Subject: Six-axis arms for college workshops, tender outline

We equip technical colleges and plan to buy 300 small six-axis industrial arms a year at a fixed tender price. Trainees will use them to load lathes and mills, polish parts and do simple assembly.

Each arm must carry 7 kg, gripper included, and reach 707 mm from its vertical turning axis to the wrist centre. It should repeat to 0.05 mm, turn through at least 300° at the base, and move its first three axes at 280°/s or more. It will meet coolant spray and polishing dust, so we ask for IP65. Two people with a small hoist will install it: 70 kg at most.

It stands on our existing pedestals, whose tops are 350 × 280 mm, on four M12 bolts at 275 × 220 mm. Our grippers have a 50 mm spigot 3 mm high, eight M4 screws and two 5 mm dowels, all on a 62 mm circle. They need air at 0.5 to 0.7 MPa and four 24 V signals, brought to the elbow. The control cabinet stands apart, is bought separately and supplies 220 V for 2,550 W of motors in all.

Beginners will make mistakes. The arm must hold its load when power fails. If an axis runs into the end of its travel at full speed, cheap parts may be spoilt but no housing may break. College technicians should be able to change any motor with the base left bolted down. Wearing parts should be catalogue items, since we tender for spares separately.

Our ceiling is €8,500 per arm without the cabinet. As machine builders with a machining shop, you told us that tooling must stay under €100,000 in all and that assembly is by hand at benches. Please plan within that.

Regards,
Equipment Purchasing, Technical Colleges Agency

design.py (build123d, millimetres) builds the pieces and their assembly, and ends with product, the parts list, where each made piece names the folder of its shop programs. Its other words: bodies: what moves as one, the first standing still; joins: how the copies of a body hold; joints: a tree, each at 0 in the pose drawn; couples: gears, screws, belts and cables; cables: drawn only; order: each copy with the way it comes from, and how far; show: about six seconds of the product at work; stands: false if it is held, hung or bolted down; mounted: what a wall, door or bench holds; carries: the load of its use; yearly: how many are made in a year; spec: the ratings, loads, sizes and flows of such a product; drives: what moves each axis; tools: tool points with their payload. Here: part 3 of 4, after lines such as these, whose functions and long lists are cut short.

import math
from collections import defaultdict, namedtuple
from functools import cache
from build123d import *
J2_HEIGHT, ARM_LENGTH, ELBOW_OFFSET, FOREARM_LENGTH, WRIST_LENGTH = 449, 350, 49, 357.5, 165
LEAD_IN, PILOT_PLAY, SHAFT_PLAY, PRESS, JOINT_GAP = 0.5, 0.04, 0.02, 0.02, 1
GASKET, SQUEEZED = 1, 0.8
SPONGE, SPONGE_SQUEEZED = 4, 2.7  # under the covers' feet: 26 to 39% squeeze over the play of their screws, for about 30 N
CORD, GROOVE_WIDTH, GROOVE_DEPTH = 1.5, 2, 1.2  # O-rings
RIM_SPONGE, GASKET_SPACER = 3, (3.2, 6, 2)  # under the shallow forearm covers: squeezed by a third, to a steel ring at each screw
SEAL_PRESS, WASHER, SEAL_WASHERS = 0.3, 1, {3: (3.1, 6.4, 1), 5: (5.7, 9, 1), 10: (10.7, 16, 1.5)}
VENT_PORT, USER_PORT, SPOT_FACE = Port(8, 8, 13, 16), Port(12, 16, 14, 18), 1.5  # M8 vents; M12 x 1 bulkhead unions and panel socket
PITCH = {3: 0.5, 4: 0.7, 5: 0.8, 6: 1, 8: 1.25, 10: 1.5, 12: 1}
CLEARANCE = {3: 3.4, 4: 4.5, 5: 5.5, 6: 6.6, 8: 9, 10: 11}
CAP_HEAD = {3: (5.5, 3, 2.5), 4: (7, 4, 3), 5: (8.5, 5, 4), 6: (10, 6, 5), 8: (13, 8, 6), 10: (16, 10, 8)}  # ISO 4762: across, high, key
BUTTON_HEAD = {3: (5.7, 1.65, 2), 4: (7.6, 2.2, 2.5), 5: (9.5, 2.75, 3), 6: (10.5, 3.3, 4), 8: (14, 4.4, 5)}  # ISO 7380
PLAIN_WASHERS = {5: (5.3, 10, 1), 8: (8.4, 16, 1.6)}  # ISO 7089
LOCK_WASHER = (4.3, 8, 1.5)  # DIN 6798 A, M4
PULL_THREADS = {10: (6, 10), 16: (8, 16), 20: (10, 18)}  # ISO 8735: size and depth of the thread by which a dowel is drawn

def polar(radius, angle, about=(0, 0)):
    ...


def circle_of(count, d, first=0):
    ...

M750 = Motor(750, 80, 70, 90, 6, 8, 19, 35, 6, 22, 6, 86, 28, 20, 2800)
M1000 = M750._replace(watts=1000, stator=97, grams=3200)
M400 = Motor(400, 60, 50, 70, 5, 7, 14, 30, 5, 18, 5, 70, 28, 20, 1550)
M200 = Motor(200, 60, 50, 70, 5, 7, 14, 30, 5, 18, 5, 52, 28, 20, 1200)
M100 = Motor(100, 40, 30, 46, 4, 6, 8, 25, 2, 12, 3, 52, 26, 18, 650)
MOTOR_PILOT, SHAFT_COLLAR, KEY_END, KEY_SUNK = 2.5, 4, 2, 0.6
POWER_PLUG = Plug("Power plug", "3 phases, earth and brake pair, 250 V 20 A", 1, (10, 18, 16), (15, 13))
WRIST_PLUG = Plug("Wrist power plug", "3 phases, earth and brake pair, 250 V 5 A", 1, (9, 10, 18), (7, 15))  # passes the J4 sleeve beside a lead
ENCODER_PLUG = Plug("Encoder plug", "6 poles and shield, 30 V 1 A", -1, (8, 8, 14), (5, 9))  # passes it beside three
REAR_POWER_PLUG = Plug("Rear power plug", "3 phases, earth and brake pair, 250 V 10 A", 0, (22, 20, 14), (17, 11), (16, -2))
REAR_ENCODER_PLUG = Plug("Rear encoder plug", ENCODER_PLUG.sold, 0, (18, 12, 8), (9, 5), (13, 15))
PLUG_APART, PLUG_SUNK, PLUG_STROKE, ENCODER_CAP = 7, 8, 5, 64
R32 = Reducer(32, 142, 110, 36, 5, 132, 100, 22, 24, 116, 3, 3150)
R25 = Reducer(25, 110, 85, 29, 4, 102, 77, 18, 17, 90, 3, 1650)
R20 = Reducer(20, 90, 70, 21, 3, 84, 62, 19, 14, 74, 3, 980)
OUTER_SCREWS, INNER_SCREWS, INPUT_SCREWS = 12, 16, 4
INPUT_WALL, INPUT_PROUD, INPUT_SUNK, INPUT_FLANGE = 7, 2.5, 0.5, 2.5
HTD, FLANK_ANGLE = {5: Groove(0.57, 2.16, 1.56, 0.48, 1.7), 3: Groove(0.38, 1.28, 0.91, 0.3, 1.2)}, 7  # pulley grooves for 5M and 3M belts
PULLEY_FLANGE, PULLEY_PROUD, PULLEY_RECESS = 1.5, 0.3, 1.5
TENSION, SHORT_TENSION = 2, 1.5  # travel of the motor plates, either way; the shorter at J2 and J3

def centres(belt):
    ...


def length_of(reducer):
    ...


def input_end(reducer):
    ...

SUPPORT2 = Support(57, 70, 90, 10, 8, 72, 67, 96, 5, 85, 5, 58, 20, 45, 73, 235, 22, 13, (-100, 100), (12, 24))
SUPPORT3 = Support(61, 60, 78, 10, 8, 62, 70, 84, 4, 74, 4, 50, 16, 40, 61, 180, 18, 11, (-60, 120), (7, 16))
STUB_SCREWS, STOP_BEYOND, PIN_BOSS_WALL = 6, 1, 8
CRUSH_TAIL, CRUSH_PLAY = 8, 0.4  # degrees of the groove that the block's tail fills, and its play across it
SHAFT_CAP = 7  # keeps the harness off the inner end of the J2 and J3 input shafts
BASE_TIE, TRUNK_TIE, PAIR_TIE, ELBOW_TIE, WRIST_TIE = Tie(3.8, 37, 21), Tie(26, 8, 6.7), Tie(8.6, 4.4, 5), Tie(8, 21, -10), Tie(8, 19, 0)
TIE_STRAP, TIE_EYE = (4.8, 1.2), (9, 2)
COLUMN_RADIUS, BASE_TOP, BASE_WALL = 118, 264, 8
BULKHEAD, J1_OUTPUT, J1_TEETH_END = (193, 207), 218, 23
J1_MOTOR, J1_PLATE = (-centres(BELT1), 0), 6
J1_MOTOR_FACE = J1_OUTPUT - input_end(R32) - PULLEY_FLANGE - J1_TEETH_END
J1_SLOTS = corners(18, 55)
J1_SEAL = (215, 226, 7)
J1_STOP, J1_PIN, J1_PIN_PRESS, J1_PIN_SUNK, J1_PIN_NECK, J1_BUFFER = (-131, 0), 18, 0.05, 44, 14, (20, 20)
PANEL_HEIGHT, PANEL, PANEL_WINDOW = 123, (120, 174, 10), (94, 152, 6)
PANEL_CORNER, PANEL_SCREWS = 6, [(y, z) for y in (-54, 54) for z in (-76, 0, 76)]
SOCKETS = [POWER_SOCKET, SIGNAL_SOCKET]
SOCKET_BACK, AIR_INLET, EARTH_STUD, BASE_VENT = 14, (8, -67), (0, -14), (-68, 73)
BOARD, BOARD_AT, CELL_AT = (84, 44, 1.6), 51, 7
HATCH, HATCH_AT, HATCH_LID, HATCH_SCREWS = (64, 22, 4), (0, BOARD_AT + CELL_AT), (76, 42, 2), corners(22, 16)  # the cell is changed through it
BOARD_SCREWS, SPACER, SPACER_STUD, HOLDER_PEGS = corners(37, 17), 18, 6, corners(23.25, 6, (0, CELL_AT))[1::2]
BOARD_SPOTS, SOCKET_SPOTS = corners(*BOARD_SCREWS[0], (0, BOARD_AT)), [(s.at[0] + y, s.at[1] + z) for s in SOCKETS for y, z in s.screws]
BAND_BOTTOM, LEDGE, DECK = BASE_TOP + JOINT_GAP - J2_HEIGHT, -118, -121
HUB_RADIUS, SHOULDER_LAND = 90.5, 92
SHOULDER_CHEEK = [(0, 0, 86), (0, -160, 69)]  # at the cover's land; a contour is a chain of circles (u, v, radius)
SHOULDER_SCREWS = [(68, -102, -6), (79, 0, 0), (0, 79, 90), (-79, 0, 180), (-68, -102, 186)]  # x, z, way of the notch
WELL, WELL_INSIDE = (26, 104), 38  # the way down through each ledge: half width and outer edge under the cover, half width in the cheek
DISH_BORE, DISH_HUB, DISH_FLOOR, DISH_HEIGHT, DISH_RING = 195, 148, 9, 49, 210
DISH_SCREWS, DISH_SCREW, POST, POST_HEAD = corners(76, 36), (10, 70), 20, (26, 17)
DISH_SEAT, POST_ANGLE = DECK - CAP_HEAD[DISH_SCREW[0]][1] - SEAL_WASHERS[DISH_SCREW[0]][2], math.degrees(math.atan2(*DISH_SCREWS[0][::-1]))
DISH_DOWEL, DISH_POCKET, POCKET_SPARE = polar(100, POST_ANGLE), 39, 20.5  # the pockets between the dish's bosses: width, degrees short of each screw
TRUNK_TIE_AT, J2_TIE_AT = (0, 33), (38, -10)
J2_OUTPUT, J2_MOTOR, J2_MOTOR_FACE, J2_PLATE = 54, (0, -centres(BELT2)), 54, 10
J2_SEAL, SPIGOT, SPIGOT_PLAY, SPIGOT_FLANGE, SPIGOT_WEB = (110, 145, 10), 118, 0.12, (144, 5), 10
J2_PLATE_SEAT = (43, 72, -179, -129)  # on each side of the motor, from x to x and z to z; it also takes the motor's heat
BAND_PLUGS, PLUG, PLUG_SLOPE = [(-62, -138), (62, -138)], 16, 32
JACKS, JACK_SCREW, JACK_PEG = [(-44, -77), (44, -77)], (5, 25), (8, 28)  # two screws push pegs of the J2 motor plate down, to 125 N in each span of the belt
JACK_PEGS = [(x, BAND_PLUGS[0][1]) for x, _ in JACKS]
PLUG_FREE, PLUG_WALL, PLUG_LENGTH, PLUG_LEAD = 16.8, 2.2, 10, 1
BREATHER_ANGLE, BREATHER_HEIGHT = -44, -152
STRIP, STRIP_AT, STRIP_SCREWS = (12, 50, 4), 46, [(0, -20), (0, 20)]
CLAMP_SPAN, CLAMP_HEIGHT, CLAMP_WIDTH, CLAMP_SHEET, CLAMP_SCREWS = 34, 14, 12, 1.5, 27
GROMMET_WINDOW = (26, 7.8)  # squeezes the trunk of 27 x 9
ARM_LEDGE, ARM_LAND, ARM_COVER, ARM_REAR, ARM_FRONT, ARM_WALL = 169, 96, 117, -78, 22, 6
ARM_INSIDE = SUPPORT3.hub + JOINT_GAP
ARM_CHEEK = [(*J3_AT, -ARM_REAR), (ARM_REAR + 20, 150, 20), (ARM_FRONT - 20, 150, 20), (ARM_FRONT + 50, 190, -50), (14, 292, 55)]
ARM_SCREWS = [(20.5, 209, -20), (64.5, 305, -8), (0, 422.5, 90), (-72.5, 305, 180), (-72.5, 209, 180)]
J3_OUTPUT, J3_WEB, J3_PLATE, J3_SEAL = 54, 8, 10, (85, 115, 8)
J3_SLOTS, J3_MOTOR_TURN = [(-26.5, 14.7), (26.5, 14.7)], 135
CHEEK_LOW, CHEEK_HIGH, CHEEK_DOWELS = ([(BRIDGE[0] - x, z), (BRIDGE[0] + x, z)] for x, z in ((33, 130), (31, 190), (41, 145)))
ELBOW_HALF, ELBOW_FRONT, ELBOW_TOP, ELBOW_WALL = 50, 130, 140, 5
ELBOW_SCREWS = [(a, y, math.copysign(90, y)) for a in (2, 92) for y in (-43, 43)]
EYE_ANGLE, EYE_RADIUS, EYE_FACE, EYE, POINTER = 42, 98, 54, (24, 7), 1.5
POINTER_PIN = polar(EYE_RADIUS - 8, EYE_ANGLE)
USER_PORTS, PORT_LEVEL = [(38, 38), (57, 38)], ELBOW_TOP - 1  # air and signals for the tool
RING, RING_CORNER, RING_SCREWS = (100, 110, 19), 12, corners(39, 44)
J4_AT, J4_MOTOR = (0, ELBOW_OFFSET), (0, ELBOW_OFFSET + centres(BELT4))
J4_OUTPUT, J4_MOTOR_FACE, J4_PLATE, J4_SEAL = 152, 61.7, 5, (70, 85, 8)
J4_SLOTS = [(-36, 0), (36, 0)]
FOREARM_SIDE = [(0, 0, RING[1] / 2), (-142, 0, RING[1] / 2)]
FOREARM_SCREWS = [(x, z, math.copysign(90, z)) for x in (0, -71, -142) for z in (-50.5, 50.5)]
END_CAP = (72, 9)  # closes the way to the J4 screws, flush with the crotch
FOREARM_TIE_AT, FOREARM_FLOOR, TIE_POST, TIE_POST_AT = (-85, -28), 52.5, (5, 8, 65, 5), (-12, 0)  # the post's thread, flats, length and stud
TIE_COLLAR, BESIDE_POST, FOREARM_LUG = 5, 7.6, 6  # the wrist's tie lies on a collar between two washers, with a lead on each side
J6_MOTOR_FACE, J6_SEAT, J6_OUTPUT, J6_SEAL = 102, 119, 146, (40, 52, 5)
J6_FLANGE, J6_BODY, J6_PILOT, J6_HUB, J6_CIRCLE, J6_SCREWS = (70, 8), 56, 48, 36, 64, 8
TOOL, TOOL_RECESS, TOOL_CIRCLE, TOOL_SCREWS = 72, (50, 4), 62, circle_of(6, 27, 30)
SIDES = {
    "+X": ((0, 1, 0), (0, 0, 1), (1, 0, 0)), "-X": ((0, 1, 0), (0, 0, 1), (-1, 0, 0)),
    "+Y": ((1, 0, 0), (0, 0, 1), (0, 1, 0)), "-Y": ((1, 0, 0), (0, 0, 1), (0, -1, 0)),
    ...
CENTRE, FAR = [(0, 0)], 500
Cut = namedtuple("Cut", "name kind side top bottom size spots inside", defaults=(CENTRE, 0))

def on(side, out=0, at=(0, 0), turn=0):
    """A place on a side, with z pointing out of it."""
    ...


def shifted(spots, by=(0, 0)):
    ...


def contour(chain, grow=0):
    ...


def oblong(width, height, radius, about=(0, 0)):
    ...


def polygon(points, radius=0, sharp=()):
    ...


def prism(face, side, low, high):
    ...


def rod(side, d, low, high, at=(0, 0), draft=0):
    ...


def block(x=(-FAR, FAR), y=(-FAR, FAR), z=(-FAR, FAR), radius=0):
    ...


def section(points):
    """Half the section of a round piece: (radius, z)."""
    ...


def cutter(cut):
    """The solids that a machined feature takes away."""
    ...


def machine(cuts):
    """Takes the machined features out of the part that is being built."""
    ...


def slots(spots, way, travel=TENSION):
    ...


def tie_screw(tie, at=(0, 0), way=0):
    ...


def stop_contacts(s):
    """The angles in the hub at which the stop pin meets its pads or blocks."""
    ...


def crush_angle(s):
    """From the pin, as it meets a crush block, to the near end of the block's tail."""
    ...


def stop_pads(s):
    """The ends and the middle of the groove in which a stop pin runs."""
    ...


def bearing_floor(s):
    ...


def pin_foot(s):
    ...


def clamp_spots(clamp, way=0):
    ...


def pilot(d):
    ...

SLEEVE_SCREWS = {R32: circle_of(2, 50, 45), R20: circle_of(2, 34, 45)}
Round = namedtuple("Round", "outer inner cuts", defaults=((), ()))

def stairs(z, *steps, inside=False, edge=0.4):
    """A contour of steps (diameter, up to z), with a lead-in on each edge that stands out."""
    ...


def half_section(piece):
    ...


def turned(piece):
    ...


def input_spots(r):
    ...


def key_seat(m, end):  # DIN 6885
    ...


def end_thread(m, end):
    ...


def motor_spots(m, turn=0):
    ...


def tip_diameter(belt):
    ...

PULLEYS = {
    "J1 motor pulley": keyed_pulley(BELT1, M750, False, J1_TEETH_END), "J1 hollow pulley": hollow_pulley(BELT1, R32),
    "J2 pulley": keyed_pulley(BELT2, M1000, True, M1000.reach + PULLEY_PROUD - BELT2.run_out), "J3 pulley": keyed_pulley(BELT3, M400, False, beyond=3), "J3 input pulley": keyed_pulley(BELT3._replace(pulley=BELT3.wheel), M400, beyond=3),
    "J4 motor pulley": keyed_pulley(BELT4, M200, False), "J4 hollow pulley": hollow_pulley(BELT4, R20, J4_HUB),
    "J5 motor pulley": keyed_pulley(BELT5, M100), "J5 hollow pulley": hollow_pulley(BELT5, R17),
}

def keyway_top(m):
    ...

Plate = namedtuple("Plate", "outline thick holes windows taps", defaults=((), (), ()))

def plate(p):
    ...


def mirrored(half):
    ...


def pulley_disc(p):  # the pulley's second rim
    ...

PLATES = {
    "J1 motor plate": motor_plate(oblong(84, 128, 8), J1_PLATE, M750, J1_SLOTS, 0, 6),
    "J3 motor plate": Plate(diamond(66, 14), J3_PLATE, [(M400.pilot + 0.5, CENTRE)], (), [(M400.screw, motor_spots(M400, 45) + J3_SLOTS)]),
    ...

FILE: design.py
J2_PLATE_OUTLINE = mirrored([(33, -33, 7), (J2_PLATE_SEAT[1] - 7, -8, 7), (J2_PLATE_SEAT[1] - 7, 32.5, 7)])
J2_PLATE_CUTS = [
    Cut("motor pilot", "seat", "-Z", 0, -J2_PLATE - 0.5, M1000.pilot),
    *(Cut("tension slot", "recess", "-Z", 0, -J2_PLATE - 0.5, 6, [(*at, CLEARANCE[8] / 2) for at in ends]) for ends in slots(shifted(BAND_PLUGS, (0, -J2_MOTOR[1])), 90, SHORT_TENSION)),
    Cut("jack pegs", "ream", "-Z", 0, -J2_PLATE - 1, JACK_PEG[0] - PRESS, shifted(JACK_PEGS, (0, -J2_MOTOR[1]))),
    Cut("motor screws", "tap", "+Z", J2_PLATE, -2 * PITCH[M1000.screw], M1000.screw, motor_spots(M1000)),
]


def make_j2_motor_plate():  # aluminium, to carry the motor's heat into the shoulder
    with BuildPart() as part:
        extrude(contour(J2_PLATE_OUTLINE), J2_PLATE, (0, 0, 1))
        machine(J2_PLATE_CUTS)
    return part.part


def make_j3_motor_plate():
    return plate(PLATES["J3 motor plate"])


def make_j4_motor_plate():
    return plate(PLATES["J4 motor plate"])


def make_j5_motor_plate():
    return plate(PLATES["J5 motor plate"])


def make_bottom_plate():
    return plate(PLATES["Bottom plate"])


PANEL_SEAT = CAP_HEAD[4][1]
PANEL_CUTS = [  # the screws' threads are blind, so that none passes the gasket by
    Cut("socket windows", "slot", "-Z", 0, -PANEL[2] - 0.5, 20, [[(s.at[0] + y, s.at[1] + k * (s.cutout[1] / 2 - 11)) for k in (-1, 1)] for s in SOCKETS for y in (-6.5, 6.5)]),
    *(Cut("socket window", "recess", "-Z", 0, -PANEL[2] - 0.5, 6, oblong(*s.cutout, s.at)) for s in SOCKETS),
    Cut("battery hatch", "slot", "-Z", 0, -PANEL[2] - 0.5, 20, slots([HATCH_AT], 0, HATCH[0] / 2 - 11)),
    Cut("battery hatch", "recess", "-Z", 0, -PANEL[2] - 0.5, 6, oblong(*HATCH, HATCH_AT)),
    Cut("lid screws", "tap", "-Z", 0, -6.2, 3, shifted(HATCH_SCREWS, HATCH_AT)),
    Cut("socket screws", "tap", "-Z", 0, -6.2, 4, SOCKET_SPOTS),
    Cut("screw heads", "spot", "-Z", 0, -PANEL_SEAT, 8, PANEL_SCREWS),
    Cut("screws", "drill", "-Z", -PANEL_SEAT, -PANEL[2] - 0.5, CLEARANCE[4], PANEL_SCREWS),
    Cut("spacers", "tap", "+Z", PANEL[2], PANEL[2] - SPACER_STUD - 0.8, 3, BOARD_SPOTS),
    Cut("earth screw", "tap", "+Z", PANEL[2], PANEL[2] - 6.6, 4, [EARTH_STUD]),
    Cut("air inlet", "tap", "+Z", PANEL[2], -2 * PITCH[USER_PORT.thread], USER_PORT.thread, [AIR_INLET]),
]


def make_connector_plate():
    with BuildPart() as panel:
        with BuildSketch():
            RectangleRounded(*PANEL[:2], PANEL_CORNER)
        extrude(amount=PANEL[2])
        machine(PANEL_CUTS)
    return panel.part


def make_oval_cap():
    return plate(PLATES["Oval cap"])


def make_oval_gasket():
    return plate(PLATES["Oval gasket"])


def make_deck_strip():
    return plate(PLATES["Deck strip"])


def make_zero_pointer():
    return plate(PLATES["Zero pointer"])


def make_bottom_gasket():
    return plate(PLATES["Bottom gasket"])


def make_connector_gasket():
    return plate(PLATES["Connector gasket"])


def make_battery_lid():
    return plate(PLATES["Battery lid"])


def make_battery_lid_gasket():
    return plate(PLATES["Battery lid gasket"])


def make_socket_gasket():
    return plate(PLATES["Socket gasket"])


def make_signal_socket_gasket():
    return plate(PLATES["Signal socket gasket"])


def disc(name, **changes):
    d, holes = pulley_disc(PULLEYS[name]._replace(**changes))
    with BuildPart() as part:
        with BuildSketch():
            Circle(d / 2)
            for size, spots in holes:
                with Locations(*spots):
                    Circle(size / 2, mode=Mode.SUBTRACT)
        extrude(amount=PULLEY_FLANGE)
    return part.part


def make_j1_motor_pulley_disc():
    return disc("J1 motor pulley")


def make_j1_hollow_pulley_disc():
    return disc("J1 hollow pulley")


def make_j2_pulley_disc():
    return disc("J2 pulley")


def make_j2_motor_pulley_disc():
    return disc("J2 pulley", rim=False)


def make_j3_input_pulley_disc():
    return disc("J3 input pulley")


def make_j3_pulley_disc():
    return disc("J3 pulley")


def make_j4_motor_pulley_disc():
    return disc("J4 motor pulley")


def make_j4_hollow_pulley_disc():
    return disc("J4 hollow pulley")


def make_j5_motor_pulley_disc():
    return disc("J5 motor pulley")


def make_j5_hollow_pulley_disc():
    return disc("J5 hollow pulley")


def rim_gasket(outline, width, screws, screw, foot=-FAR):
    with BuildPart() as gasket:
        with BuildSketch():
            add(contour(outline))
            add(contour(outline, -width), mode=Mode.SUBTRACT)
            with Locations(*(polar(2, way, (u, v)) for u, v, way in screws)):
                Circle(screw / 2 + 5.5)
            add(contour(outline), mode=Mode.INTERSECT)
            with Locations(*shifted(screws)):
                Circle(screw / 2 + 0.1, mode=Mode.SUBTRACT)
            with Locations((0, foot)):
                Rectangle(2 * FAR, 2 * FAR, align=(Align.CENTER, Align.MIN), mode=Mode.INTERSECT)
        extrude(amount=GASKET)
    return gasket.part


def make_shoulder_gasket():
    return rim_gasket(SHOULDER_CHEEK, 6, SHOULDER_SCREWS, 4, LEDGE)


def make_arm_gasket():
    return rim_gasket(ARM_CHEEK, 6, ARM_SCREWS, 4, ARM_LEDGE)


def make_forearm_gasket():  # self-adhesive closed-cell EPDM sponge; at 0.1 MPa it lifts the cover's free ends by under 0.05
    with BuildPart() as gasket:
        with BuildSketch():
            add(contour(FOREARM_SIDE))
            add(contour(FOREARM_SIDE, -5), mode=Mode.SUBTRACT)
            with Locations(*shifted(FOREARM_SCREWS)):
                Circle(FOREARM_LUG + 1)
                Circle(GASKET_SPACER[1] / 2 - 0.1, mode=Mode.SUBTRACT)
            add(contour(FOREARM_SIDE), mode=Mode.INTERSECT)
        extrude(amount=RIM_SPONGE)
    return gasket.part


def make_elbow_gasket():
    return rim_gasket(oblong(125, 2 * ELBOW_HALF, 11, (47.5, 0)), 5, ELBOW_SCREWS, 4)


def make_shoulder_ledge_gasket():  # its straight edge presses on the ends of the rim gasket
    with BuildPart() as gasket:
        with BuildSketch():
            Circle(COLUMN_RADIUS)
            with Locations((0, SHOULDER_LAND + SQUEEZED)):
                Rectangle(2 * COLUMN_RADIUS, FAR, align=(Align.CENTER, Align.MIN), mode=Mode.INTERSECT)
            RectangleRounded(2 * WELL[0], 2 * WELL[1], 2, mode=Mode.SUBTRACT)
        extrude(amount=SPONGE)
    return gasket.part


def make_arm_ledge_gasket():
    half = (ARM_FRONT - ARM_REAR) / 2
    return plate(Plate(mirrored([(half - 1, 1, 1), (half - 8, 3.5, 7)]), SPONGE))


def crush_block(s):
    """Its tail fills the groove's end, and its shank points at the stop pin, which lies on x"""
    near, (wide, _) = crush_angle(s), s.crush
    with BuildPart() as part:
        with BuildSketch():
            SlotArc(Edge.make_three_point_arc(*(polar(s.pin_radius, near + k * CRUSH_TAIL) for k in (0, 0.5, 1))), s.groove - CRUSH_PLAY)
            with Locations(Pos(*polar(s.pin_radius, near)) * Rot(0, 0, near / 2)):
                Rectangle(wide, math.dist(polar(s.pin_radius, near), (s.pin_radius, 0)) - s.pin / 2, align=(Align.CENTER, Align.MAX))
        extrude(amount=s.depth - 1)
    return part.part


def make_j2_crush_block():
    return crush_block(SUPPORT2)


def make_j3_crush_block():
    return crush_block(SUPPORT3)


def make_cable_clamp():
    t, side, foot = CLAMP_SHEET, CLAMP_SPAN / 2 + CLAMP_SHEET / 2, CLAMP_SCREWS + 6
    with BuildPart() as clamp:
        with BuildSketch(Plane.XZ):
            with BuildLine():
                FilletPolyline((-foot, t / 2), (-side, t / 2), (-side, CLAMP_HEIGHT + t / 2), (side, CLAMP_HEIGHT + t / 2), (side, t / 2), (foot, t / 2), radius=1.5 * t)
            trace(line_width=t)
        extrude(amount=CLAMP_WIDTH / 2, both=True)
        with Locations(*clamp_spots((0, 0))):
            Hole(CLEARANCE[3] / 2)
    return clamp.part


def make_hole_plug():
    """A hollow cap, flush with the band."""
    face = Plane((0, 0, PLUG_LENGTH), z_dir=Vector(0, 0, 1).rotate(Axis.Y, -PLUG_SLOPE))
    with BuildPart() as plug:
        revolve(half_section(Round(stairs(0, (PLUG_FREE, 2 * PLUG_LENGTH), edge=PLUG_LEAD))), Axis.Z)
        split(bisect_by=face, keep=Keep.BOTTOM)
        add(rod("+Z", PLUG_FREE - 2 * PLUG_WALL, 0, 2 * PLUG_LENGTH).split(face.offset(-PLUG_WALL), Keep.BOTTOM), mode=Mode.SUBTRACT)
        add(block((PLUG / 2 - 0.8, PLUG), (-2, 2), (PLUG_LENGTH + 2, FAR)), mode=Mode.SUBTRACT)
    return plug.part


def make_battery_board():
    return plate(Plate(oblong(*BOARD[:2], 2), BOARD[2], [(3.2, BOARD_SCREWS), (2.6, HOLDER_PEGS)]))


# ================================================================ bought parts
def revolved(points):
    with BuildPart() as part:
        revolve(section(points), Axis.Z)
    return part.part


def make_screw(size, length, button):
    across, high, key = (BUTTON_HEAD if button else CAP_HEAD)[size]
    r, top = size / 2, [(across / 2, 0.2 * high), (0.4 * across, 0.7 * high), (0.65 * key, high)] if button else [(across / 2, 0.9 * high), (0.45 * across, high)]
    with BuildPart() as screw:
        revolve(section([(0, -length), (r - 0.12 * size, -length), (r, 0.12 * size - length), (r, 0), (across / 2, 0), *top, (0, high)]), Axis.Z)
        with BuildSketch(Plane.XY.offset(high)):
            RegularPolygon(key / 2, 6, major_radius=False)
        extrude(amount=-0.55 * high, mode=Mode.SUBTRACT)
    return screw.part


def make_pin(d, length):
    return turned(Round(stairs(0, (d, length), edge=d / 10)))


def pull_thread(d, length):
    size, deep = PULL_THREADS[d]
    return Cut("puller", "tap", "+Z", length, length - deep, size)


def make_pull_pin(d, length):
    return turned(Round(stairs(0, (d, length), edge=1), (), [pull_thread(d, length)]))


def make_pad(d, high):
    return turned(Round(stairs(0, (d, high))))


def make_o_ring(bore):
    with BuildPart() as ring:
        Torus((bore + CORD) / 2, CORD / 2)
    return ring.part


def make_lip_seal(shaft, outside, width):
    """z = 0 lies on the seat's floor; the lip is drawn into its track. Steel case and garter spring are drawn as rubber"""
    a, b = shaft / 2, (outside + SEAL_PRESS) / 2
    return revolved([(b, 0), (b, width), (a + 0.8, width), (a - 0.15, 0.35 * width), (a + 0.5, 0.2 * width), (a + 1.6, 0.2 * width), (a + 2.2, width - 1.5), (b - 1.6, width - 1.5), (b - 1.6, 0)])


def make_end_cap():  # a steel cup in a thin rubber coat, drawn as one
    r, width = (END_CAP[0] + SEAL_PRESS) / 2, END_CAP[1]
    return revolved([(0, 0), (r, 0), (r, 1 - width), (r - 0.6, -width), (r - 2, -width), (r - 2, -2), (0, -2)])


def make_shaft_cap(d):  # as the end cap
    r = (d + SEAL_PRESS) / 2
    return revolved([(0, SHAFT_CAP), (r - 0.6, SHAFT_CAP), (r, SHAFT_CAP - 1), (r, 0), (r - 1.5, 0), (r - 1.5, SHAFT_CAP - 1.5), (0, SHAFT_CAP - 1.5)])


def make_washer(bore, outside, thick=WASHER):
    return revolved([(bore / 2, 0), (outside / 2, 0), (outside / 2, thick), (bore / 2, thick)])


def make_bearing_ring(s, outer):
    middle, w = (s.bore + s.outside) / 4 + (0.03 if outer else -0.03), s.width
    track, back, edge = [(middle, 0), (middle, w / 2 - 1.5), (middle + 1.5, w / 2), (middle, w / 2 + 1.5), (middle, w)], (s.outside if outer else s.bore) / 2, -0.3 if outer else 0.3
    return revolved([*track, (back + edge, w), (back, w - 0.3), (back, 0.3), (back + edge, 0)])


def motor_length(m):
    return m.stator + m.brake + m.encoder


def motor_outline(m, fluted):
    with BuildSketch() as sketch:
        Rectangle(m.frame, m.frame)
        Circle(m.circle / 2 + m.screw, mode=Mode.INTERSECT)
        if fluted:
            with PolarLocations(m.circle / 2 + 5, 4, 45):
                SlotCenterToCenter(10, CAP_HEAD[m.screw][0] + 1.5, mode=Mode.SUBTRACT)
        else:
            with Locations(*motor_spots(m)):
                Circle(CLEARANCE[m.screw] / 2, mode=Mode.SUBTRACT)
    return sketch.face()


def make_stator(m):
    with BuildPart() as stator:
        extrude(motor_outline(m, False), m.flange, (0, 0, -1))
        extrude(motor_outline(m, True), m.stator, (0, 0, -1))
        add(rod("+Z", pilot(m.pilot), 0, MOTOR_PILOT))
        add([rod("+Z", m.shaft + 4.1, -FAR, FAR), rod("-Z", m.frame / 2 + 1, 10, m.stator - 8)], mode=Mode.SUBTRACT)
    return stator.part


def make_rotor(m):
    steps = [(m.shaft / 2, -m.stator - 12), (0.6 * m.frame, -m.stator - 9), (m.shaft + 4, 8.1 - m.stator), (m.frame / 2, -10.1), (m.shaft + 4, SHAFT_COLLAR), (m.shaft - SHAFT_PLAY, m.reach)]
    return turned(Round(stairs(8 - motor_length(m), *steps), (), [key_seat(m, m.reach), end_thread(m, m.reach)]))


def make_brake(m):
    with BuildPart() as brake:
        add(prism(motor_outline(m, True), "-Z", m.stator, m.stator + m.brake))
        add([rod("+Z", m.shaft + 5, -FAR, 0), rod("-Z", 0.6 * m.frame + 1, m.stator + 8.7, m.stator + 12.3)], mode=Mode.SUBTRACT)
    return brake.part


def cap_diameter(m):
    return min(0.9 * m.frame, ENCODER_CAP)


def plugs_of(m):
    return {M100: (WRIST_PLUG, ENCODER_PLUG), M400: (REAR_POWER_PLUG, REAR_ENCODER_PLUG)}.get(m, (POWER_PLUG, ENCODER_PLUG))


def plug_place(m, plug):
    """The plug is pulled along x."""
    if plug.rear:
        return Rot(0, 0, 90 - J3_MOTOR_TURN) * Plane((*plug.rear, -motor_length(m)), (0, 0, -1), (-1, 0, 0)).location
    return Pos(cap_diameter(m) / 2 - PLUG_SUNK, plug.side * PLUG_APART, m.encoder / 2 - motor_length(m))


def plug_key(plug, tight=0):
    u, v = (size / 2 - tight for size in plug.face)
    return prism(polygon([(-u, -v), (u, -v), (u, v - 2), (u - 2, v), (-u, v)]), "+X", 0, PLUG_STROKE)


def make_encoder(m):
    with BuildPart() as encoder:
        add(rod("-Z", cap_diameter(m), m.stator + m.brake, motor_length(m)))
        chamfer(encoder.faces().sort_by(Axis.Z)[0].edges(), 1.5)
        if not plugs_of(m)[0].rear:
            split(bisect_by=Plane.YZ.offset(cap_diameter(m) / 2 - PLUG_SUNK), keep=Keep.BOTTOM)
        add([plug_place(m, plug) * plug_key(plug) for plug in plugs_of(m)])
        add(rod("-Z", m.shaft / 2 + 1, 0, motor_length(m) - 7), mode=Mode.SUBTRACT)
    return encoder.part


def make_motor_plug(plug):
    with BuildPart() as part:
        add(prism(contour(oblong(*plug.size[1:], 1.5)), "+X", 0, plug.size[0]))
        add(plug_key(plug, PRESS), mode=Mode.SUBTRACT)
    return part.part


def make_key(m):
    seat = key_seat(m, m.reach)
    return cutter(seat._replace(top=seat.bottom + m.key, size=m.key + PRESS))[0]


def spline_radius(r):
    return r.inner / 2 - r.screw - 1.5


def o_ring_bore(circle, screw):
    return round(circle - screw - 4 - CORD)


def o_ring_groove(bore, z, way):
    a = (bore + CORD - GROOVE_WIDTH) / 2
    return section([(a, z), (a + GROOVE_WIDTH, z), (a + GROOVE_WIDTH, z + way * GROOVE_DEPTH), (a, z + way * GROOVE_DEPTH)])


def rollers(r, play=0.0):
    return section([polar(r.ring / 5 + play, a, (r.hub / 2 + 0.2, r.neck + r.ring / 2 - 1.2)) for a in (0, 90, 180, 270)])


def reducer_threads(r):
    return [Cut("output", "tap", "-Z", 0, -2 * r.screw - 2, r.screw, circle_of(INNER_SCREWS, r.inner))]


def input_threads(r):
    return [Cut("input", "tap", "-Z", -INPUT_SUNK, -INPUT_SUNK - 8, 3, input_spots(r)), Cut("input", "tap", "+Z", input_end(r), input_end(r) - 8, 3, input_spots(r))]


def make_circular_spline(r):
    """With the output bearing's inner ring. z = 0 is its mounting face."""
    bore, inner, top = r.bore / 2 + INPUT_WALL + 0.03, spline_radius(r), length_of(r) - 2
    with BuildPart() as part:
        revolve(section([(bore, 0), (pilot(r.hub) / 2 - 0.5, 0), (pilot(r.hub) / 2, 0.5), (pilot(r.hub) / 2, top), (inner, top), (inner, 4), (bore, 4)]), Axis.Z)
        revolve([rollers(r, 0.04), o_ring_groove(o_ring_bore(r.inner, r.screw), 0, 1)], Axis.Z, mode=Mode.SUBTRACT)
        machine(reducer_threads(r))
    return part.part


def make_flexspline(r):
    """With the output bearing's outer ring and the end plate."""
    bore, cup, top, hub = r.bore / 2 + INPUT_WALL + 0.03, spline_radius(r) - 0.3, length_of(r), r.hub / 2 + 0.4
    rim, nose = pilot(r.d) / 2, pilot(r.pilot) / 2
    with BuildPart() as part:
        revolve(section([(hub, r.neck), (rim - 0.5, r.neck), (rim, r.neck + 0.5), (rim, top), (nose, top), (nose, top + r.pilot_height), (bore, top + r.pilot_height),
                         (bore, top - 1.5), (cup - 0.8, top - 1.5), (cup - 0.8, 5), (cup, 5), (cup, top - 1.5), (hub, top - 1.5)]), Axis.Z)
        ring = o_ring_bore(r.outer, r.screw)
        revolve([rollers(r, 0.04), o_ring_groove(ring, r.neck, 1), o_ring_groove(ring, top, -1)], Axis.Z, mode=Mode.SUBTRACT)
        machine([Cut("screws", "drill", "+Z", top, r.neck, CLEARANCE[r.screw], circle_of(OUTER_SCREWS, r.outer))])
    return part.part


def make_output_bearing(r):
    with BuildPart() as part:
        revolve(rollers(r), Axis.Z)
    return part.part


def make_wave_generator(r):
    shaft = pilot(r.bore + 2 * INPUT_WALL)
    outer = stairs(INPUT_SUNK, (shaft, 4.1), (shaft + 4, 6), (2 * spline_radius(r) - 2.3, r.neck - 2), (shaft + 4, length_of(r) - 1.6), (shaft, input_end(r)))
    return turned(Round(outer, stairs(INPUT_SUNK, (r.bore, input_end(r)), inside=True), input_threads(r)))


J6_ROLLERS = [polar(2.5, a, (J6_HUB / 2 + 4, J6_OUTPUT - 8)) for a in (-90, 0, 90)]
J6_THREADS = [Cut("output", "tap", "+Z", J6_OUTPUT, J6_OUTPUT - 12.3, 5, TOOL_SCREWS)]


def make_j6_circular_spline():
    bore, top = J6_HUB / 2 + 4.05, J6_SEAT + J6_FLANGE[1]
    outer = stairs(J6_SEAT - 3, (pilot(J6_PILOT), J6_SEAT), (J6_FLANGE[0], top), (J6_BODY, J6_OUTPUT - 2))
    inner = [(J6_HUB / 2 + 0.3, J6_SEAT - 3), (J6_HUB / 2 + 0.3, top), (bore, top), *((r + 0.05, z) for r, z in J6_ROLLERS), (bore, J6_OUTPUT - 2)]
    return turned(Round(outer, inner, [Cut("screws", "drill", "+Z", top, J6_SEAT, CLEARANCE[3], circle_of(J6_SCREWS, J6_CIRCLE, 22.5))]))


def make_j6_flexspline():
    r, floor = pilot(J6_HUB) / 2, J6_OUTPUT - 16.5
    outer = [(r, J6_SEAT - 2), (r, floor), (J6_HUB / 2 + 4, floor), *J6_ROLLERS, (J6_HUB / 2 + 4, J6_OUTPUT - 2), (r, J6_OUTPUT - 2), (r, J6_OUTPUT)]
    return turned(Round(outer, [(r - 0.8, J6_SEAT - 2), (r - 0.8, floor), (5, floor), (5, J6_OUTPUT)], J6_THREADS))


J6_SHAFT_END = J6_MOTOR_FACE + M100.reach + PULLEY_PROUD


def make_j6_wave_generator():
    foot, top = J6_MOTOR_FACE + SHAFT_COLLAR, J6_SHAFT_END + PULLEY_FLANGE
    with BuildPart() as part:
        add(turned(Round(stairs(foot, (18, J6_SEAT - 1), (J6_HUB - 1.8, J6_SEAT + 6), (18, top)), stairs(foot, (M100.shaft, J6_SHAFT_END), (CLEARANCE[3], top), inside=True, edge=0.2))))
        add(block((0, keyway_top(M100)), (-M100.key / 2, M100.key / 2), (0, J6_SHAFT_END)), mode=Mode.SUBTRACT)
    return part.part


def make_belt(belt):
    """From the reducer's pulley along x. The teeth are drawn on the free spans only"""
    _, depth, root, _, back = HTD[belt.pitch]
    big, small = (tip_diameter(belt._replace(pulley=count)) / 2 + 0.02 for count in (belt.wheel, belt.pulley))
    wheels, taper = [(0, 0, big), (centres(belt), 0, small)], (big - small) * belt.pitch / centres(belt)
    with BuildPart() as part:
        with BuildSketch():
            add(contour(wheels, back))
            add(contour(wheels), mode=Mode.SUBTRACT)
            with Locations(*((n * belt.pitch, k * (big - n * taper - depth + root + 0.1)) for n in range(4, int(centres(belt) / belt.pitch) - 3) for k in (-1, 1))):
                Circle(root - 0.05)
        extrude(amount=belt.width / 2, both=True)
    return part.part


def make_fitting(port, high):
    """Hexagon body, with its threaded stem below z = 0; its own sealing ring and its inside are left out"""
    with BuildPart() as fitting:
        with BuildSketch():
            RegularPolygon(port.flats / 2, 6, major_radius=False)
        extrude(amount=high / 2)
        add([turned(Round(stairs(-port.stem, (port.thread, 1), edge=0.8))), turned(Round(stairs(1, (12, high), edge=0.8)))])
        Hole(2.1)
    return fitting.part


def make_socket(s):
    (wide, long, _), (columns, rows) = s.cutout, s.poles
    u, v = wide / 2 - 2, long / 2 - 4
    with BuildPart() as socket:
        add(plate(Plate(oblong(*s.flange, 4), 4, [(CLEARANCE[4], s.screws)])))
        add(prism(contour(oblong(wide + 6, long + 8, 4)), "+Z", 4, 20))
        add(prism(contour(oblong(*s.cutout), -0.5), "-Z", 0, SOCKET_BACK + SQUEEZED))
        add(prism(polygon([(-u, -v), (u, -v), (u, v - 4), (u - 4, v), (-u, v)]), "+Z", 8, 20), mode=Mode.SUBTRACT)
        with BuildSketch(Plane.XY.offset(8)):
            with GridLocations(2 * u / (columns + 1), 2 * v / (rows + 1), columns, rows):
                Circle(5 / columns)
        extrude(amount=8)
    return socket.part


def make_cable_tie(tie):
    """Drawn tight round a bundle that runs along y; its eye lies on z = 0. The ratchet head is left out"""
    (wide, thick), loop = TIE_STRAP, oblong(tie.wide, tie.high, 1.5, (0, tie.lift))
    with BuildPart() as part:
        add(prism(contour(loop, thick), "+Y", -wide / 2, wide / 2))
        if tie.lift:
            add(prism(contour([(tie.wide / 2, 0, wide / 2 - 0.2), (*tie_screw(tie), TIE_EYE[0] / 2)]), "+Z", 0, TIE_EYE[1]))
            add(rod("+Z", CLEARANCE[4], 0, TIE_EYE[1], tie_screw(tie)), mode=Mode.SUBTRACT)
        add(prism(contour(loop), "+Y", -wide, wide), mode=Mode.SUBTRACT)
    return part.part


def make_grommet():
    with BuildPart() as grommet:
        outline = oblong(CLAMP_SPAN, CLAMP_HEIGHT, 2.5, (0, CLAMP_HEIGHT / 2))
        add(prism(contour(outline, 0.1), "+Y", -CLAMP_WIDTH / 2 - 2, CLAMP_WIDTH / 2 + 2))
        add([prism(contour(outline, CLAMP_SHEET), side, CLAMP_WIDTH / 2, CLAMP_WIDTH / 2 + 2) & block(z=(0, FAR)) for side in ("-Y", "+Y")])
        add(prism(contour(oblong(*GROMMET_WINDOW, 2, (0, CLAMP_HEIGHT / 2))), "+Y", -FAR, FAR), mode=Mode.SUBTRACT)
    return grommet.part


def make_spacer(size, flats, length, stud):
    with BuildPart() as spacer:
        with BuildSketch():
            RegularPolygon(flats / 2, 6, major_radius=False)
        extrude(amount=length)
        add(rod("-Z", size, 0, stud))
        add(rod("+Z", size, length - 6.5, length), mode=Mode.SUBTRACT)
    return spacer.part


def make_tie_collar():
    with BuildPart() as collar:
        with BuildSketch():
            RegularPolygon(TIE_POST[1] / 2, 6, major_radius=False)
            Circle(PLAIN_WASHERS[TIE_POST[0]][0] / 2, mode=Mode.SUBTRACT)
        extrude(amount=TIE_COLLAR)
    return collar.part


# ================================================================ assembly, in its order
RED, BLACK, STEEL, DARK, ALLOY, RUBBER = "#e2181c paint", "#1c1c1e paint", "zinc steel", "blackened steel", "aluminium", "black rubber"
# Every screw is set with a sealing thread locker. The metal faces that have no gasket (reducer outputs,
# drive cheek to upper arm) get anaerobic flange sealant. Neither is drawn or listed
# All castings are A356-T6: solution treated and aged before they are machined.
CAST, BAR, C45, MILD, NBR = "aluminium A356", "aluminium 6061-T6", "steel C45", "mild steel S235", "rubber NBR"
BASE, SHOULDER = Pos(), Pos(0, 0, J2_HEIGHT)
ELBOW = SHOULDER * Pos(0, 0, ARM_LENGTH)
WRIST = ELBOW * Pos(FOREARM_LENGTH, 0, ELBOW_OFFSET)
pieces, makers, places, bodies, joins, units, benches = {}, {}, defaultdict(list), defaultdict(list), [], {}, [[]]


def way_of(place):
    return [round(v, 6) + 0.0 for v in place.z_axis.direction]


def copy_of(name, body, place):
    places[name].append(place)
    bodies[body].append(f"{name}-{len(places[name])}")
    return bodies[body][-1]


def made(name, material, finish, body, place):
    folder = name.lower().replace(" ", "_")
    pieces[name], makers[name] = {"folder": folder, "material": material, "finish": finish}, (globals()["make_" + folder],)
    return copy_of(name, body, place)


def bought(name, sold_as, maker, body, place, **facts):
    pieces[name], makers[name] = {"bought": sold_as, **facts}, maker
    return copy_of(name, body, place)


def threads(cuts):
    return [{"male": False, "d": c.size, "pitch": PITCH[c.size], "from": list(on(c.side, c.top, at).position), "to": list(on(c.side, c.bottom, at).position)} for c in cuts for at in c.spots]

def put(copies, way=None, travel=0):
    """A step of the order; way: a side, or a place whose z points to where the piece comes from."""
    step = {"put": [copies] if isinstance(copies, str) else list(copies)}
    if way is not None:
        step.update({"from": way_of(on(way) if isinstance(way, str) else way), "travel": travel})
    benches[-1].append(step)
    return copies


def begin():
    benches.append([])


def finish(name, way, travel):
    steps = benches.pop()
    benches[-1].append({"group": name, "steps": steps})
    put("@" + name, way, travel)


def screws(size, length, body, frame, side, seat, spots, button=False, travel=None, finish=STEEL, precoated=False):
    name = f"{'Button screw' if button else 'Screw'} M{size}x{length}" + (" black" if finish == DARK else "") + (" with thread lock" if precoated else "")
    copies = [bought(name, f"ISO{7380 if button else 4762} M{size}x{length}", (make_screw, size, length, button), body, frame * on(side, seat, at), finish=finish) for at in spots]
    return put(copies, frame * on(side), travel or length + 5)


def pressed(copy, into, way, travel, how="press"):
    joins.append([copy, into, how])
    return put(copy, way, travel)


def pin(d, length, body, place, into):
    return pressed(bought(f"Dowel {d}x{length}", f"hardened dowel pin {d} m6 x {length}, ISO 8734", (make_pin, d, length), body, place, material="bearing steel 100Cr6", finish="steel"), into, place, length + 5)


def lip_seal(sizes, body, place, into, back_first=False):
    name, lies = "Lip seal {}x{}x{}".format(*sizes), place * on("-Z", -sizes[2]) if back_first else place
    return pressed(bought(name, f"rotary {name.lower()} NBR, narrow section, made to size by the seal maker", (make_lip_seal, *sizes), body, lies, material=NBR, finish=RUBBER), into, place, 40)


def washers(size, body, frame, side, seat, spots, way, travel):
    put([bought(f"Washer M{size}", f"ISO7089 M{size}", (make_washer, *PLAIN_WASHERS[size]), body, frame * on(side, seat, at), finish=STEEL) for at in spots], way, travel)
    return seat + PLAIN_WASHERS[size][2]


def o_ring(bore, body, place):
    return put(bought(f"O-ring {bore}", f"ORING {bore}x{CORD}", (make_o_ring, bore), body, place, material=NBR), place, 40)


def seat_ring(d, body, face):
    o_ring(round(d + 2 * LEAD_IN), body, face * Pos(0, 0, -GROOVE_DEPTH / 2))


def sealed_screws(size, length, body, frame, seat, spots):
    sizes = SEAL_WASHERS[size]
    put([bought(f"Seal washer M{size}", "bonded seal {} x {} x {}, steel and NBR".format(*sizes), (make_washer, *sizes), body, frame * on("+Z", seat, at), material=MILD, finish=STEEL) for at in spots], frame, 15)
    screws(size, length, body, frame, "+Z", seat + sizes[2], spots)


def fit_reducer(joint, r, ratio, place, flex_body, spline_body, seated_at_neck, pulley_name=None):
    """Set in along its axis, and bolted by its outer ring."""
    sold = f"hollow strain wave reducer, size {r.size}, {ratio}:1, with crossed-roller bearing"
    parts = [("flexspline", make_flexspline, flex_body, 0.435, []), ("circular spline", make_circular_spline, spline_body, 0.35, reducer_threads(r)),
             ("wave generator", make_wave_generator, f"{joint} input", 0.2, input_threads(r)), ("output bearing", make_output_bearing, flex_body, 0.015, [])]
    begin()
    for name, maker, body, share, taps in parts:
        units[joint, name] = bought(f"Size {r.size} {name}", sold, (maker, r), body, place, material="alloy steel 42CrMo4", finish="steel", grams=round(share * r.grams), threads=threads(taps))
    put([units[joint, part[0]] for part in parts])
    sunk = GROOVE_DEPTH / 2
    o_ring(o_ring_bore(r.inner, r.screw), spline_body, place * on("-Z", -sunk))
    if joint != "J5":  # there the joint's lip seal lies against this face
        o_ring(o_ring_bore(r.outer, r.screw), flex_body, place * (on("-Z", -r.neck - sunk) if seated_at_neck else on("+Z", length_of(r) - sunk)))
    if pulley_name:
        units[joint, "driven"] = fit_pulley(pulley_name, f"{joint} input", place * Pos(0, 0, input_end(r)))
    side, seat = ("+Z", length_of(r)) if seated_at_neck else ("-Z", -r.neck)
    finish(f"{joint} reducer", place * on(side), 230 if joint == "J1" else 70)
    screws(r.screw, {24: 35, 17: 25, 14: 20, 10: 16}[r.ring], flex_body, place, side, seat, circle_of(OUTER_SCREWS, r.outer))


def fit_key(m, body, place, shaft):
    name = f"Key {m.key}x{m.key}x{m.key_length}"
    pressed(bought(name, f"parallel {name.lower()} DIN 6885 A", (make_key, m), body, place, material=C45, finish="steel"), shaft, place * on("+X"), 8)


def fit_disc(name, body, place, disc_name=None):
    p = PULLEYS[name]
    put(made(disc_name or name + " disc", MILD, STEEL, body, place * Pos(0, 0, p.end)), place, 20)
    if p.motor:
        screws(p.motor.end_screw, 12, body, place, "+Z", p.end + PULLEY_FLANGE, CENTRE, True)
    else:
        length = min(n for n in (16, 25, 40) if n > p.end + PULLEY_FLANGE + 3)
        screws(3, length, body, place, "+Z", p.end + PULLEY_FLANGE, input_spots(p.reducer), length == 16)


def fit_pulley(name, body, place, disc_name=None):
    copy = put(made(name, BAR, ALLOY, body, place), place, 40)
    fit_disc(name, body, place, disc_name)
    return copy


def fit_motor(joint, m, body, place, pulley_name=None, plate_turn=0):
    """On the bench: the servo with its plate, key and pulley."""
    sold = f"AC servo motor {m.watts} W 220 V, {m.frame} mm frame, with 24 V brake and 17-bit absolute encoder"
    parts = [("stator", make_stator, body, 0.55, BLACK), ("rotor", make_rotor, f"{joint} rotor", 0.22, "steel"), ("brake", make_brake, body, 0.19, ALLOY), ("encoder", make_encoder, body, 0.04, "black plastic")]
    for name, maker, owner, share, look in parts:
        taps = threads([end_thread(m, m.reach)]) if name == "rotor" else []
        units[joint, name] = bought(f"Servo {m.watts} W {name}", sold, (maker, m), owner, place, finish=look, grams=round(share * m.grams), threads=taps)
    put([units[joint, part[0]] for part in parts])
    units[joint, "motor"] = m, place
    fit_key(m, f"{joint} rotor", place, units[joint, "rotor"])
    if pulley_name:
        stuff, thick, disc_name = ((BAR, ALLOY), J2_PLATE, "J2 motor pulley disc") if joint == "J2" else ((MILD, STEEL), PLATES[f"{joint} motor plate"].thick, None)
        begin()
        mount = put(made(f"{joint} motor plate", *stuff, body, place * Rot(0, 0, plate_turn)))
        for at in JACK_PEGS if joint == "J2" else ():
            pin(*JACK_PEG, body, SHOULDER * on("-Y", J2_MOTOR_FACE, at), mount)
        finish(f"{joint} plate", place, 45)
        screws(m.screw, (m.flange + thick) // 2 * 2, body, place, "-Z", m.flange, motor_spots(m))
        units[joint, "driver"] = fit_pulley(pulley_name, f"{joint} rotor", place, disc_name)


def fit_plugs(joint, body, *way_out):
    """The leads' plugs go on with the motor in place: the moves lead from a pulled plug to the open. Their latches are left out"""
    m, place = units[joint, "motor"]
    for plug in plugs_of(m):
        seat = place * plug_place(m, plug)
        copy = bought(plug.name, f"keyed servo {plug.name.lower()}, {plug.sold}, with cable grip", (make_motor_plug, plug), body, seat, material="PA6", finish="grey plastic", grams=4)
        joins.append([copy, units[joint, "encoder"], "press"])
        benches[-1].append({"put": [copy], "path": [[(PLUG_STROKE + 2) * v for v in way_of(seat * on("+X"))], *way_out]})


def fit_belt(joint, pulley_name, body, frame, side, motor_face, wheel, motor):
    """An endless belt, laid on by hand while it is slack: before its motor is screwed down, or before the second rim goes on."""
    p = PULLEYS[pulley_name]
    belt = p.belt
    a, b = (frame * on(side, motor_face + p.top - belt.face / 2, at) for at in (wheel, motor))
    place = Plane(a.position, b.position - a.position, a.z_axis.direction).location
    units[joint, "belt"] = bought(f"{joint} belt", f"timing belt HTD {belt.teeth * belt.pitch}-{belt.pitch}M-{belt.width}", (make_belt, belt), body, place, material="rubber CR", finish=RUBBER)
    benches[-1].append({"put": [units[joint, "belt"]], "in_place": "wound"})


def fit_input(joint, r, pulley_name, frame, output, motor_face):
    body = f"{joint} input"
    begin()
    flange = put(made(f"{joint} input flange", C45, DARK, body, frame * on("-Y", output - INPUT_SUNK)))
    fit_key(PULLEYS[pulley_name].motor, body, frame * on("-Y", motor_face), flange)
    finish(f"{joint} input", "-Y", 60)
    screws(3, 8, body, frame, "-Y", output - INPUT_SUNK + INPUT_FLANGE, input_spots(r))
    units[joint, "driven"] = put(made(pulley_name, BAR, ALLOY, body, frame * on("-Y", motor_face)), "-Y", 40)


def fit_shaft_cap(r, frame, output, hub, body):
    place = frame * on("+Y", length_of(r) + r.pilot_height - output)
    pressed(bought(f"Shaft cap {r.pilot}", f"sealing end cap {r.pilot} x {SHAFT_CAP}, NBR on steel", (make_shaft_cap, r.pilot), body, place, material=NBR, finish=RUBBER), hub, "-Y", 80)


def fit_bearing(joint, s, frame, hub, hub_body, fork_body):
    """Bearing and seal in the hub's cable side."""
    number, place = 6800 + s.bore // 5, frame * on("+Y", bearing_floor(s))
    sold, grams = f"ball bearing {number}-2RS, {s.bore}x{s.outside}x{s.width}", {50: 26, 60: 52, 70: 68}[s.bore]
    outer, _ = put([bought(f"Bearing {number} {name} ring", sold, (make_bearing_ring, s, name == "outer"), body, place, material="bearing steel 100Cr6", finish="steel", grams=grams)
                    for name, body in (("outer", hub_body), ("inner", fork_body))], "+Y", 60)
    joins.append([outer, hub, "press"])
    lip_seal((s.bore, s.outside, s.seal), hub_body, place * Pos(0, 0, s.width), hub)


def fit_pads(s, frame, hub, body):
    for at in stop_pads(s)[::2]:
        pad = bought(f"Stop pad {s.groove}", f"polyurethane bumper {s.groove} x {s.depth}, 95 Shore A", (make_pad, s.groove - 0.1, s.depth), body, frame * on("+Y", s.hub - s.depth, at), material="TPU", finish="orange plastic")
        pressed(pad, hub, "+Y", 10, "glue")


def fit_crush_blocks(joint, s, frame, hub, body):
    first, last = stop_contacts(s)
    for place in (on("+Y", s.hub - s.depth, turn=-first), on("-Y", 1 - s.hub, turn=last)):
        pressed(made(f"{joint} crush block", "aluminium 1050-H14", ALLOY, body, frame * place), hub, "+Y", 20, "glue")


def fit_stub(joint, s, frame, fork, body):
    """The journal slides in its bearing, so that bolting up doesn't strain the fork."""
    sizes, place = (s.pin, s.pin_length), frame * on("+Y", pin_foot(s), polar(s.pin_radius, s.pin_angle))
    stop = bought("Dowel {}x{}".format(*sizes), "hardened pull dowel pin {} m6 x {}, ISO 8735".format(*sizes), (make_pull_pin, *sizes), body, place,
                  material="bearing steel 100Cr6", finish="steel", threads=threads([pull_thread(*sizes)]))
    pressed(stop, fork, place, s.pin_length + 5)
    seat_ring(s.pilot, body, frame * on("+Y", s.seat))
    put(made(f"{joint} stub shaft", C45, "nickel", body, frame * on("+Y")), "+Y", 70)


def bolt_stub(s, frame, body):
    screws(s.screw, 12, body, frame, "+Y", s.seat + s.thick, circle_of(STUB_SCREWS, s.circle, 30))


def fit_gasket(name, body, place, way):
    put(made(name, NBR, RUBBER, body, place * Pos(0, 0, (SQUEEZED - GASKET) / 2)), way, 40)


def fit_ledge_cover(name, gasket, body, place, ledge, link, side):
    """The cover comes in above its self-adhesive strip of closed-cell EPDM sponge, and is pressed down on it while the screws go in."""
    pressed(made(gasket, "foam", RUBBER, body, ledge), link, side, 40, "glue")
    benches[-1].append({"put": [made(name, CAST, BLACK, body, place)], "path": [[0, 0, SPONGE - SPONGE_SQUEEZED], [40 * v for v in SIDES[side][2]]]})


def fit_tie(tie, body, frame, side, seat, at, way):
    eye, middle = (frame * on(side, seat, spot) for spot in (tie_screw(tie, at, way), at))
    place = Plane(middle.position, eye.position - middle.position, middle.z_axis.direction).location
    put(bought(f"Cable tie {tie.wide:.0f}x{tie.high:.0f}", "cable tie 4.8 wide with an M4 screw eye", (make_cable_tie, tie), body, place, material="PA6", finish="white plastic"), place, 25)
    screws(4, 8, body, eye, "+Z", TIE_EYE[1], CENTRE, True)


def fit_earth(place):
    """On a masked seat; the washer's teeth bite through the oxide, and are left out"""
    put(bought("Serrated washer", "serrated lock washer M4, DIN 6798 A", (make_washer, *LOCK_WASHER), "base", place, material="spring steel", finish=STEEL), place, 10)
    put(bought("Earth lug", "ring terminal M4 for the earth wire", (plate, Plate([(0, 0, 4), (0, 10, 2.5)], 1, [(4.3, CENTRE)])), "base", place * Pos(0, 0, LOCK_WASHER[2]), material="copper", finish="copper"), place, 10)
    screws(4, 8, "base", place, "+Z", LOCK_WASHER[2] + 1, CENTRE, True)


def fit_clamp(clamp, body, frame, way=0):
    place = frame * on("+Y", clamp[2], clamp[:2], way)
    put(bought("Cable grommet", "split rubber cable grommet, flat, 34 x 14", (make_grommet,), body, place, material=NBR, finish=RUBBER), "+Y", 50)
    put(made("Cable clamp", "steel DC01", STEEL, body, place), "+Y", 50)
    screws(3, 6, body, frame, "+Y", clamp[2] + CLAMP_SHEET, clamp_spots(clamp, way))


def fit_fitting(name, sold, port, high, body, place):
    stem = [{"male": True, "d": port.thread, "pitch": PITCH[port.thread], "from": [0, 0, 0], "to": [0, 0, -port.stem]}]
    put(bought(name, sold, (make_fitting, port, high), body, place, material="brass C360", finish="chrome", threads=stem), place, port.stem + 4)


def spacer(name, sizes, body, place):
    size, _, length, stud = sizes
    ends = [{"male": male, "d": size, "pitch": PITCH[size], "from": [0, 0, a], "to": [0, 0, b]} for male, a, b in ((True, 0, -stud), (False, length, length - 6.5))]
    return bought(name, f"hexagon spacer M{size} x {length}, male and female", (make_spacer, *sizes), body, place, material="brass C360", finish="brass", threads=ends)


AIR_UNION = "bulkhead air union M12 x 1, push-in for 4 mm hose at both ends"


def land(side, out):
    """A gasket's place on either land of a link; both lie the same way round."""
    return on("-Y", out if side == "-Y" else -out - SQUEEZED)


# J1: reducer, belt and motor go into the base from below
base = put(made("Base", CAST, BLACK, "base", BASE))
peg = pressed(made("J1 stop pin", "structural steel S355", STEEL, "base", Pos(*J1_STOP)), base, "+Z", 80)
BUSH = (J1_PIN_NECK - 0.5, *J1_BUFFER)
pressed(bought("Stop buffer", "polyurethane bush {} x {} x {}, 95 Shore A".format(*BUSH), (make_washer, *BUSH), "base", on("+Z", BASE_TOP, J1_STOP), material="TPU", finish="black plastic"), peg, "+Z", 30)
fit_reducer("J1", R32, 80, on("-Z", -J1_OUTPUT), "base", "shoulder", True, "J1 hollow pulley")
lip_seal(J1_SEAL, "base", on("+Z", BASE_TOP - J1_SEAL[2] - LEAD_IN), base)
begin()
dish = put(made("Turntable dish", CAST, ALLOY, "shoulder", on("+Z", J1_OUTPUT)))
pin(5, 12, "shoulder", on("+Z", J1_OUTPUT + DISH_HEIGHT - 7.5, DISH_DOWEL), dish)
finish("dish", "+Z", 70)
o_ring(DISH_RING, "shoulder", on("+Z", J1_OUTPUT + DISH_HEIGHT - GROOVE_DEPTH / 2))
screws(5, 16, "shoulder", BASE, "+Z", J1_OUTPUT + DISH_FLOOR - 3, circle_of(INNER_SCREWS, R32.inner))
put(made("J1 cable sleeve", "acetal (POM)", "white plastic", "shoulder", on("+Z", J1_OUTPUT + DISH_FLOOR)), "+Z", 130)
screws(3, 6, "shoulder", BASE, "+Z", J1_OUTPUT + DISH_FLOOR + 2, SLEEVE_SCREWS[R32], True)
fit_tie(TRUNK_TIE, "shoulder", BASE, "+Z", J1_OUTPUT + DISH_FLOOR, TRUNK_TIE_AT, 180)
fit_tie(PAIR_TIE, "shoulder", BASE, "+Z", J1_OUTPUT + DISH_FLOOR, J2_TIE_AT, 90)

# the shoulder takes the J2 motor from below, and is bolted to the dish from its deck
begin()
shoulder = put(made("Shoulder", CAST, RED, "shoulder", SHOULDER))
begin()
fit_motor("J2", M1000, "shoulder", SHOULDER * on("-Y", J2_MOTOR_FACE, J2_MOTOR), "J2 pulley")
finish("J2 motor", "-Z", 80)
seat = washers(8, "shoulder", SHOULDER, "-Y", J2_MOTOR_FACE + J2_PLATE, BAND_PLUGS, "-Z", 60)
screws(8, 25, "shoulder", SHOULDER, "-Y", seat, BAND_PLUGS, travel=70)
screws(*JACK_SCREW, "shoulder", SHOULDER, "+Z", JACK_PEGS[0][1] + JACK_PEG[0] / 2 + JACK_SCREW[1], JACKS)
fit_plugs("J2", "shoulder", [12, 0, 0], [0, -20, 0], [0, 0, -60])
put(made("Deck strip", MILD, DARK, "shoulder", SHOULDER * on("+Z", DECK, (STRIP_AT, 0))), "+Z", 20)
screws(3, 8, "shoulder", SHOULDER, "+Z", DECK + STRIP[2], shifted(STRIP_SCREWS, (STRIP_AT, 0)))
fit_fitting("Breather", "breather vent M8, IP67", VENT_PORT, 20, "shoulder", SHOULDER * on("breather", COLUMN_RADIUS - SPOT_FACE, (0, BREATHER_HEIGHT)))
finish("shoulder", "+Z", 60)
sealed_screws(*DISH_SCREW, "shoulder", SHOULDER, DISH_SEAT, DISH_SCREWS)
fit_belt("J1", "J1 motor pulley", "base", BASE, "+Z", J1_MOTOR_FACE, (0, 0), J1_MOTOR)
begin()
fit_motor("J1", M750, "base", on("+Z", J1_MOTOR_FACE, J1_MOTOR), "J1 motor pulley")
finish("J1 motor", "-Z", 180)
screws(6, 18, "base", BASE, "-Z", -J1_MOTOR_FACE, shifted(J1_SLOTS, J1_MOTOR))

# J2: the upper arm is lowered into the fork, then stub shaft and spigot are pushed in
begin()
arm = put(made("Upper arm", CAST, RED, "upper arm", SHOULDER))
fit_shaft_cap(R32, SHOULDER, J2_OUTPUT, arm, "upper arm")
fit_reducer("J2", R32, 80, SHOULDER * on("+Y", -J2_OUTPUT), "upper arm", "shoulder", False)
lip_seal(J2_SEAL, "upper arm", SHOULDER * on("-Y", J2_OUTPUT - 3 - J2_SEAL[2]), arm)
fit_bearing("J2", SUPPORT2, SHOULDER, arm, "upper arm", "shoulder")
fit_crush_blocks("J2", SUPPORT2, SHOULDER, arm, "upper arm")
finish("upper arm", "+Z", 200)
fit_stub("J2", SUPPORT2, SHOULDER, shoulder, "shoulder")
seat_ring(SPIGOT, "shoulder", SHOULDER * on("-Y", SUPPORT2.seat))
put(made("J2 spigot", C45, "nickel", "shoulder", SHOULDER * on("-Y", J2_OUTPUT)), "-Y", 70)
screws(5, 14, "shoulder", SHOULDER, "-Y", SUPPORT2.seat + SPIGOT_FLANGE[1], circle_of(OUTER_SCREWS, R32.outer, 15))
screws(5, 20, "shoulder", SHOULDER, "-Y", J2_OUTPUT + SPIGOT_WEB, circle_of(INNER_SCREWS, R32.inner))
bolt_stub(SUPPORT2, SHOULDER, "shoulder")
# the belt goes down the well, round the motor pulley's end in its bay, and then onto the input pulley; it is changed the same way
fit_input("J2", R32, "J2 pulley", SHOULDER, J2_OUTPUT, J2_MOTOR_FACE)
fit_belt("J2", "J2 pulley", "shoulder", SHOULDER, "-Y", J2_MOTOR_FACE, (0, 0), J2_MOTOR)
fit_disc("J2 pulley", "J2 input", SHOULDER * on("-Y", J2_MOTOR_FACE))

# J3 and J4: the elbow, with both reducers and the J4 motor, slides onto its stub shaft
fit_stub("J3", SUPPORT3, ELBOW, arm, "upper arm")
begin()
elbow = put(made("Elbow", CAST, RED, "elbow", ELBOW))
fit_shaft_cap(R25, ELBOW, J3_OUTPUT, elbow, "elbow")
fit_reducer("J3", R25, 80, ELBOW * on("+Y", -J3_OUTPUT), "elbow", "upper arm", False)
lip_seal(J3_SEAL, "elbow", ELBOW * on("-Y", J3_OUTPUT - 3 - J3_SEAL[2]), elbow)
fit_reducer("J4", R20, 50, ELBOW * on("-X", -J4_OUTPUT, J4_AT), "elbow", "forearm", False, "J4 hollow pulley")
# the belt is hung on through the empty rear opening, and the motor's pulley slides into its loop
fit_belt("J4", "J4 motor pulley", "elbow", ELBOW, "+X", J4_MOTOR_FACE, J4_AT, J4_MOTOR)
begin()
fit_motor("J4", M200, "elbow", ELBOW * on("+X", J4_MOTOR_FACE, J4_MOTOR, -90), "J4 motor pulley", 90)
finish("J4 motor", "-X", 190)
screws(4, 14, "elbow", ELBOW, "-X", -J4_MOTOR_FACE, shifted(J4_SLOTS, J4_MOTOR))
fit_bearing("J3", SUPPORT3, ELBOW, elbow, "elbow", "upper arm")
fit_crush_blocks("J3", SUPPORT3, ELBOW, elbow, "elbow")
seat_ring(R20.d, "elbow", ELBOW * on("+X", ELBOW_FRONT + GROOVE_DEPTH, J4_AT))
ring = put(made("J4 ring", BAR, BLACK, "elbow", ELBOW * on("+X", ELBOW_FRONT, J4_AT)), "+X", 40)
screws(4, 20, "elbow", ELBOW, "+X", ELBOW_FRONT + 12, shifted(RING_SCREWS, J4_AT))
lip_seal(J4_SEAL, "elbow", ELBOW * on("+X", ELBOW_FRONT + RING[2] - J4_SEAL[2] - LEAD_IN, J4_AT), ring)
eye = polar(EYE_RADIUS, EYE_ANGLE)
pin(3, 6, "elbow", ELBOW * on("-Y", EYE_FACE - 4.7, POINTER_PIN), elbow)
put(made("Zero pointer", MILD, STEEL, "elbow", ELBOW * on("-Y", EYE_FACE, eye, EYE_ANGLE)), "-Y", 20)
put(made("Elbow eye", "free-cutting steel 11SMnPb30", STEEL, "elbow", ELBOW * on("-Y", EYE_FACE + POINTER, eye)), "-Y", 20)
screws(5, 12, "elbow", ELBOW, "-Y", EYE_FACE + POINTER + 2, [eye])
fit_fitting("Air fitting", AIR_UNION, USER_PORT, 14, "elbow", ELBOW * on("+Z", PORT_LEVEL - SPOT_FACE, USER_PORTS[0]))
fit_fitting("Tool socket", "M12 panel socket (IEC 61076-2-101) with M12 x 1 mounting thread, 8 poles, 24 V 2 A", USER_PORT, 12, "elbow", ELBOW * on("+Z", PORT_LEVEL - SPOT_FACE, USER_PORTS[1]))
finish("elbow", "-Y", 130)

# the drive cheek carries the J3 motor into the bridge
for at in CHEEK_DOWELS:
    pin(5, 12, "upper arm", SHOULDER * on("-Y", ARM_INSIDE - 7.5, at), arm)
begin()
cheek = put(made("Drive cheek", CAST, RED, "upper arm", SHOULDER))
begin()
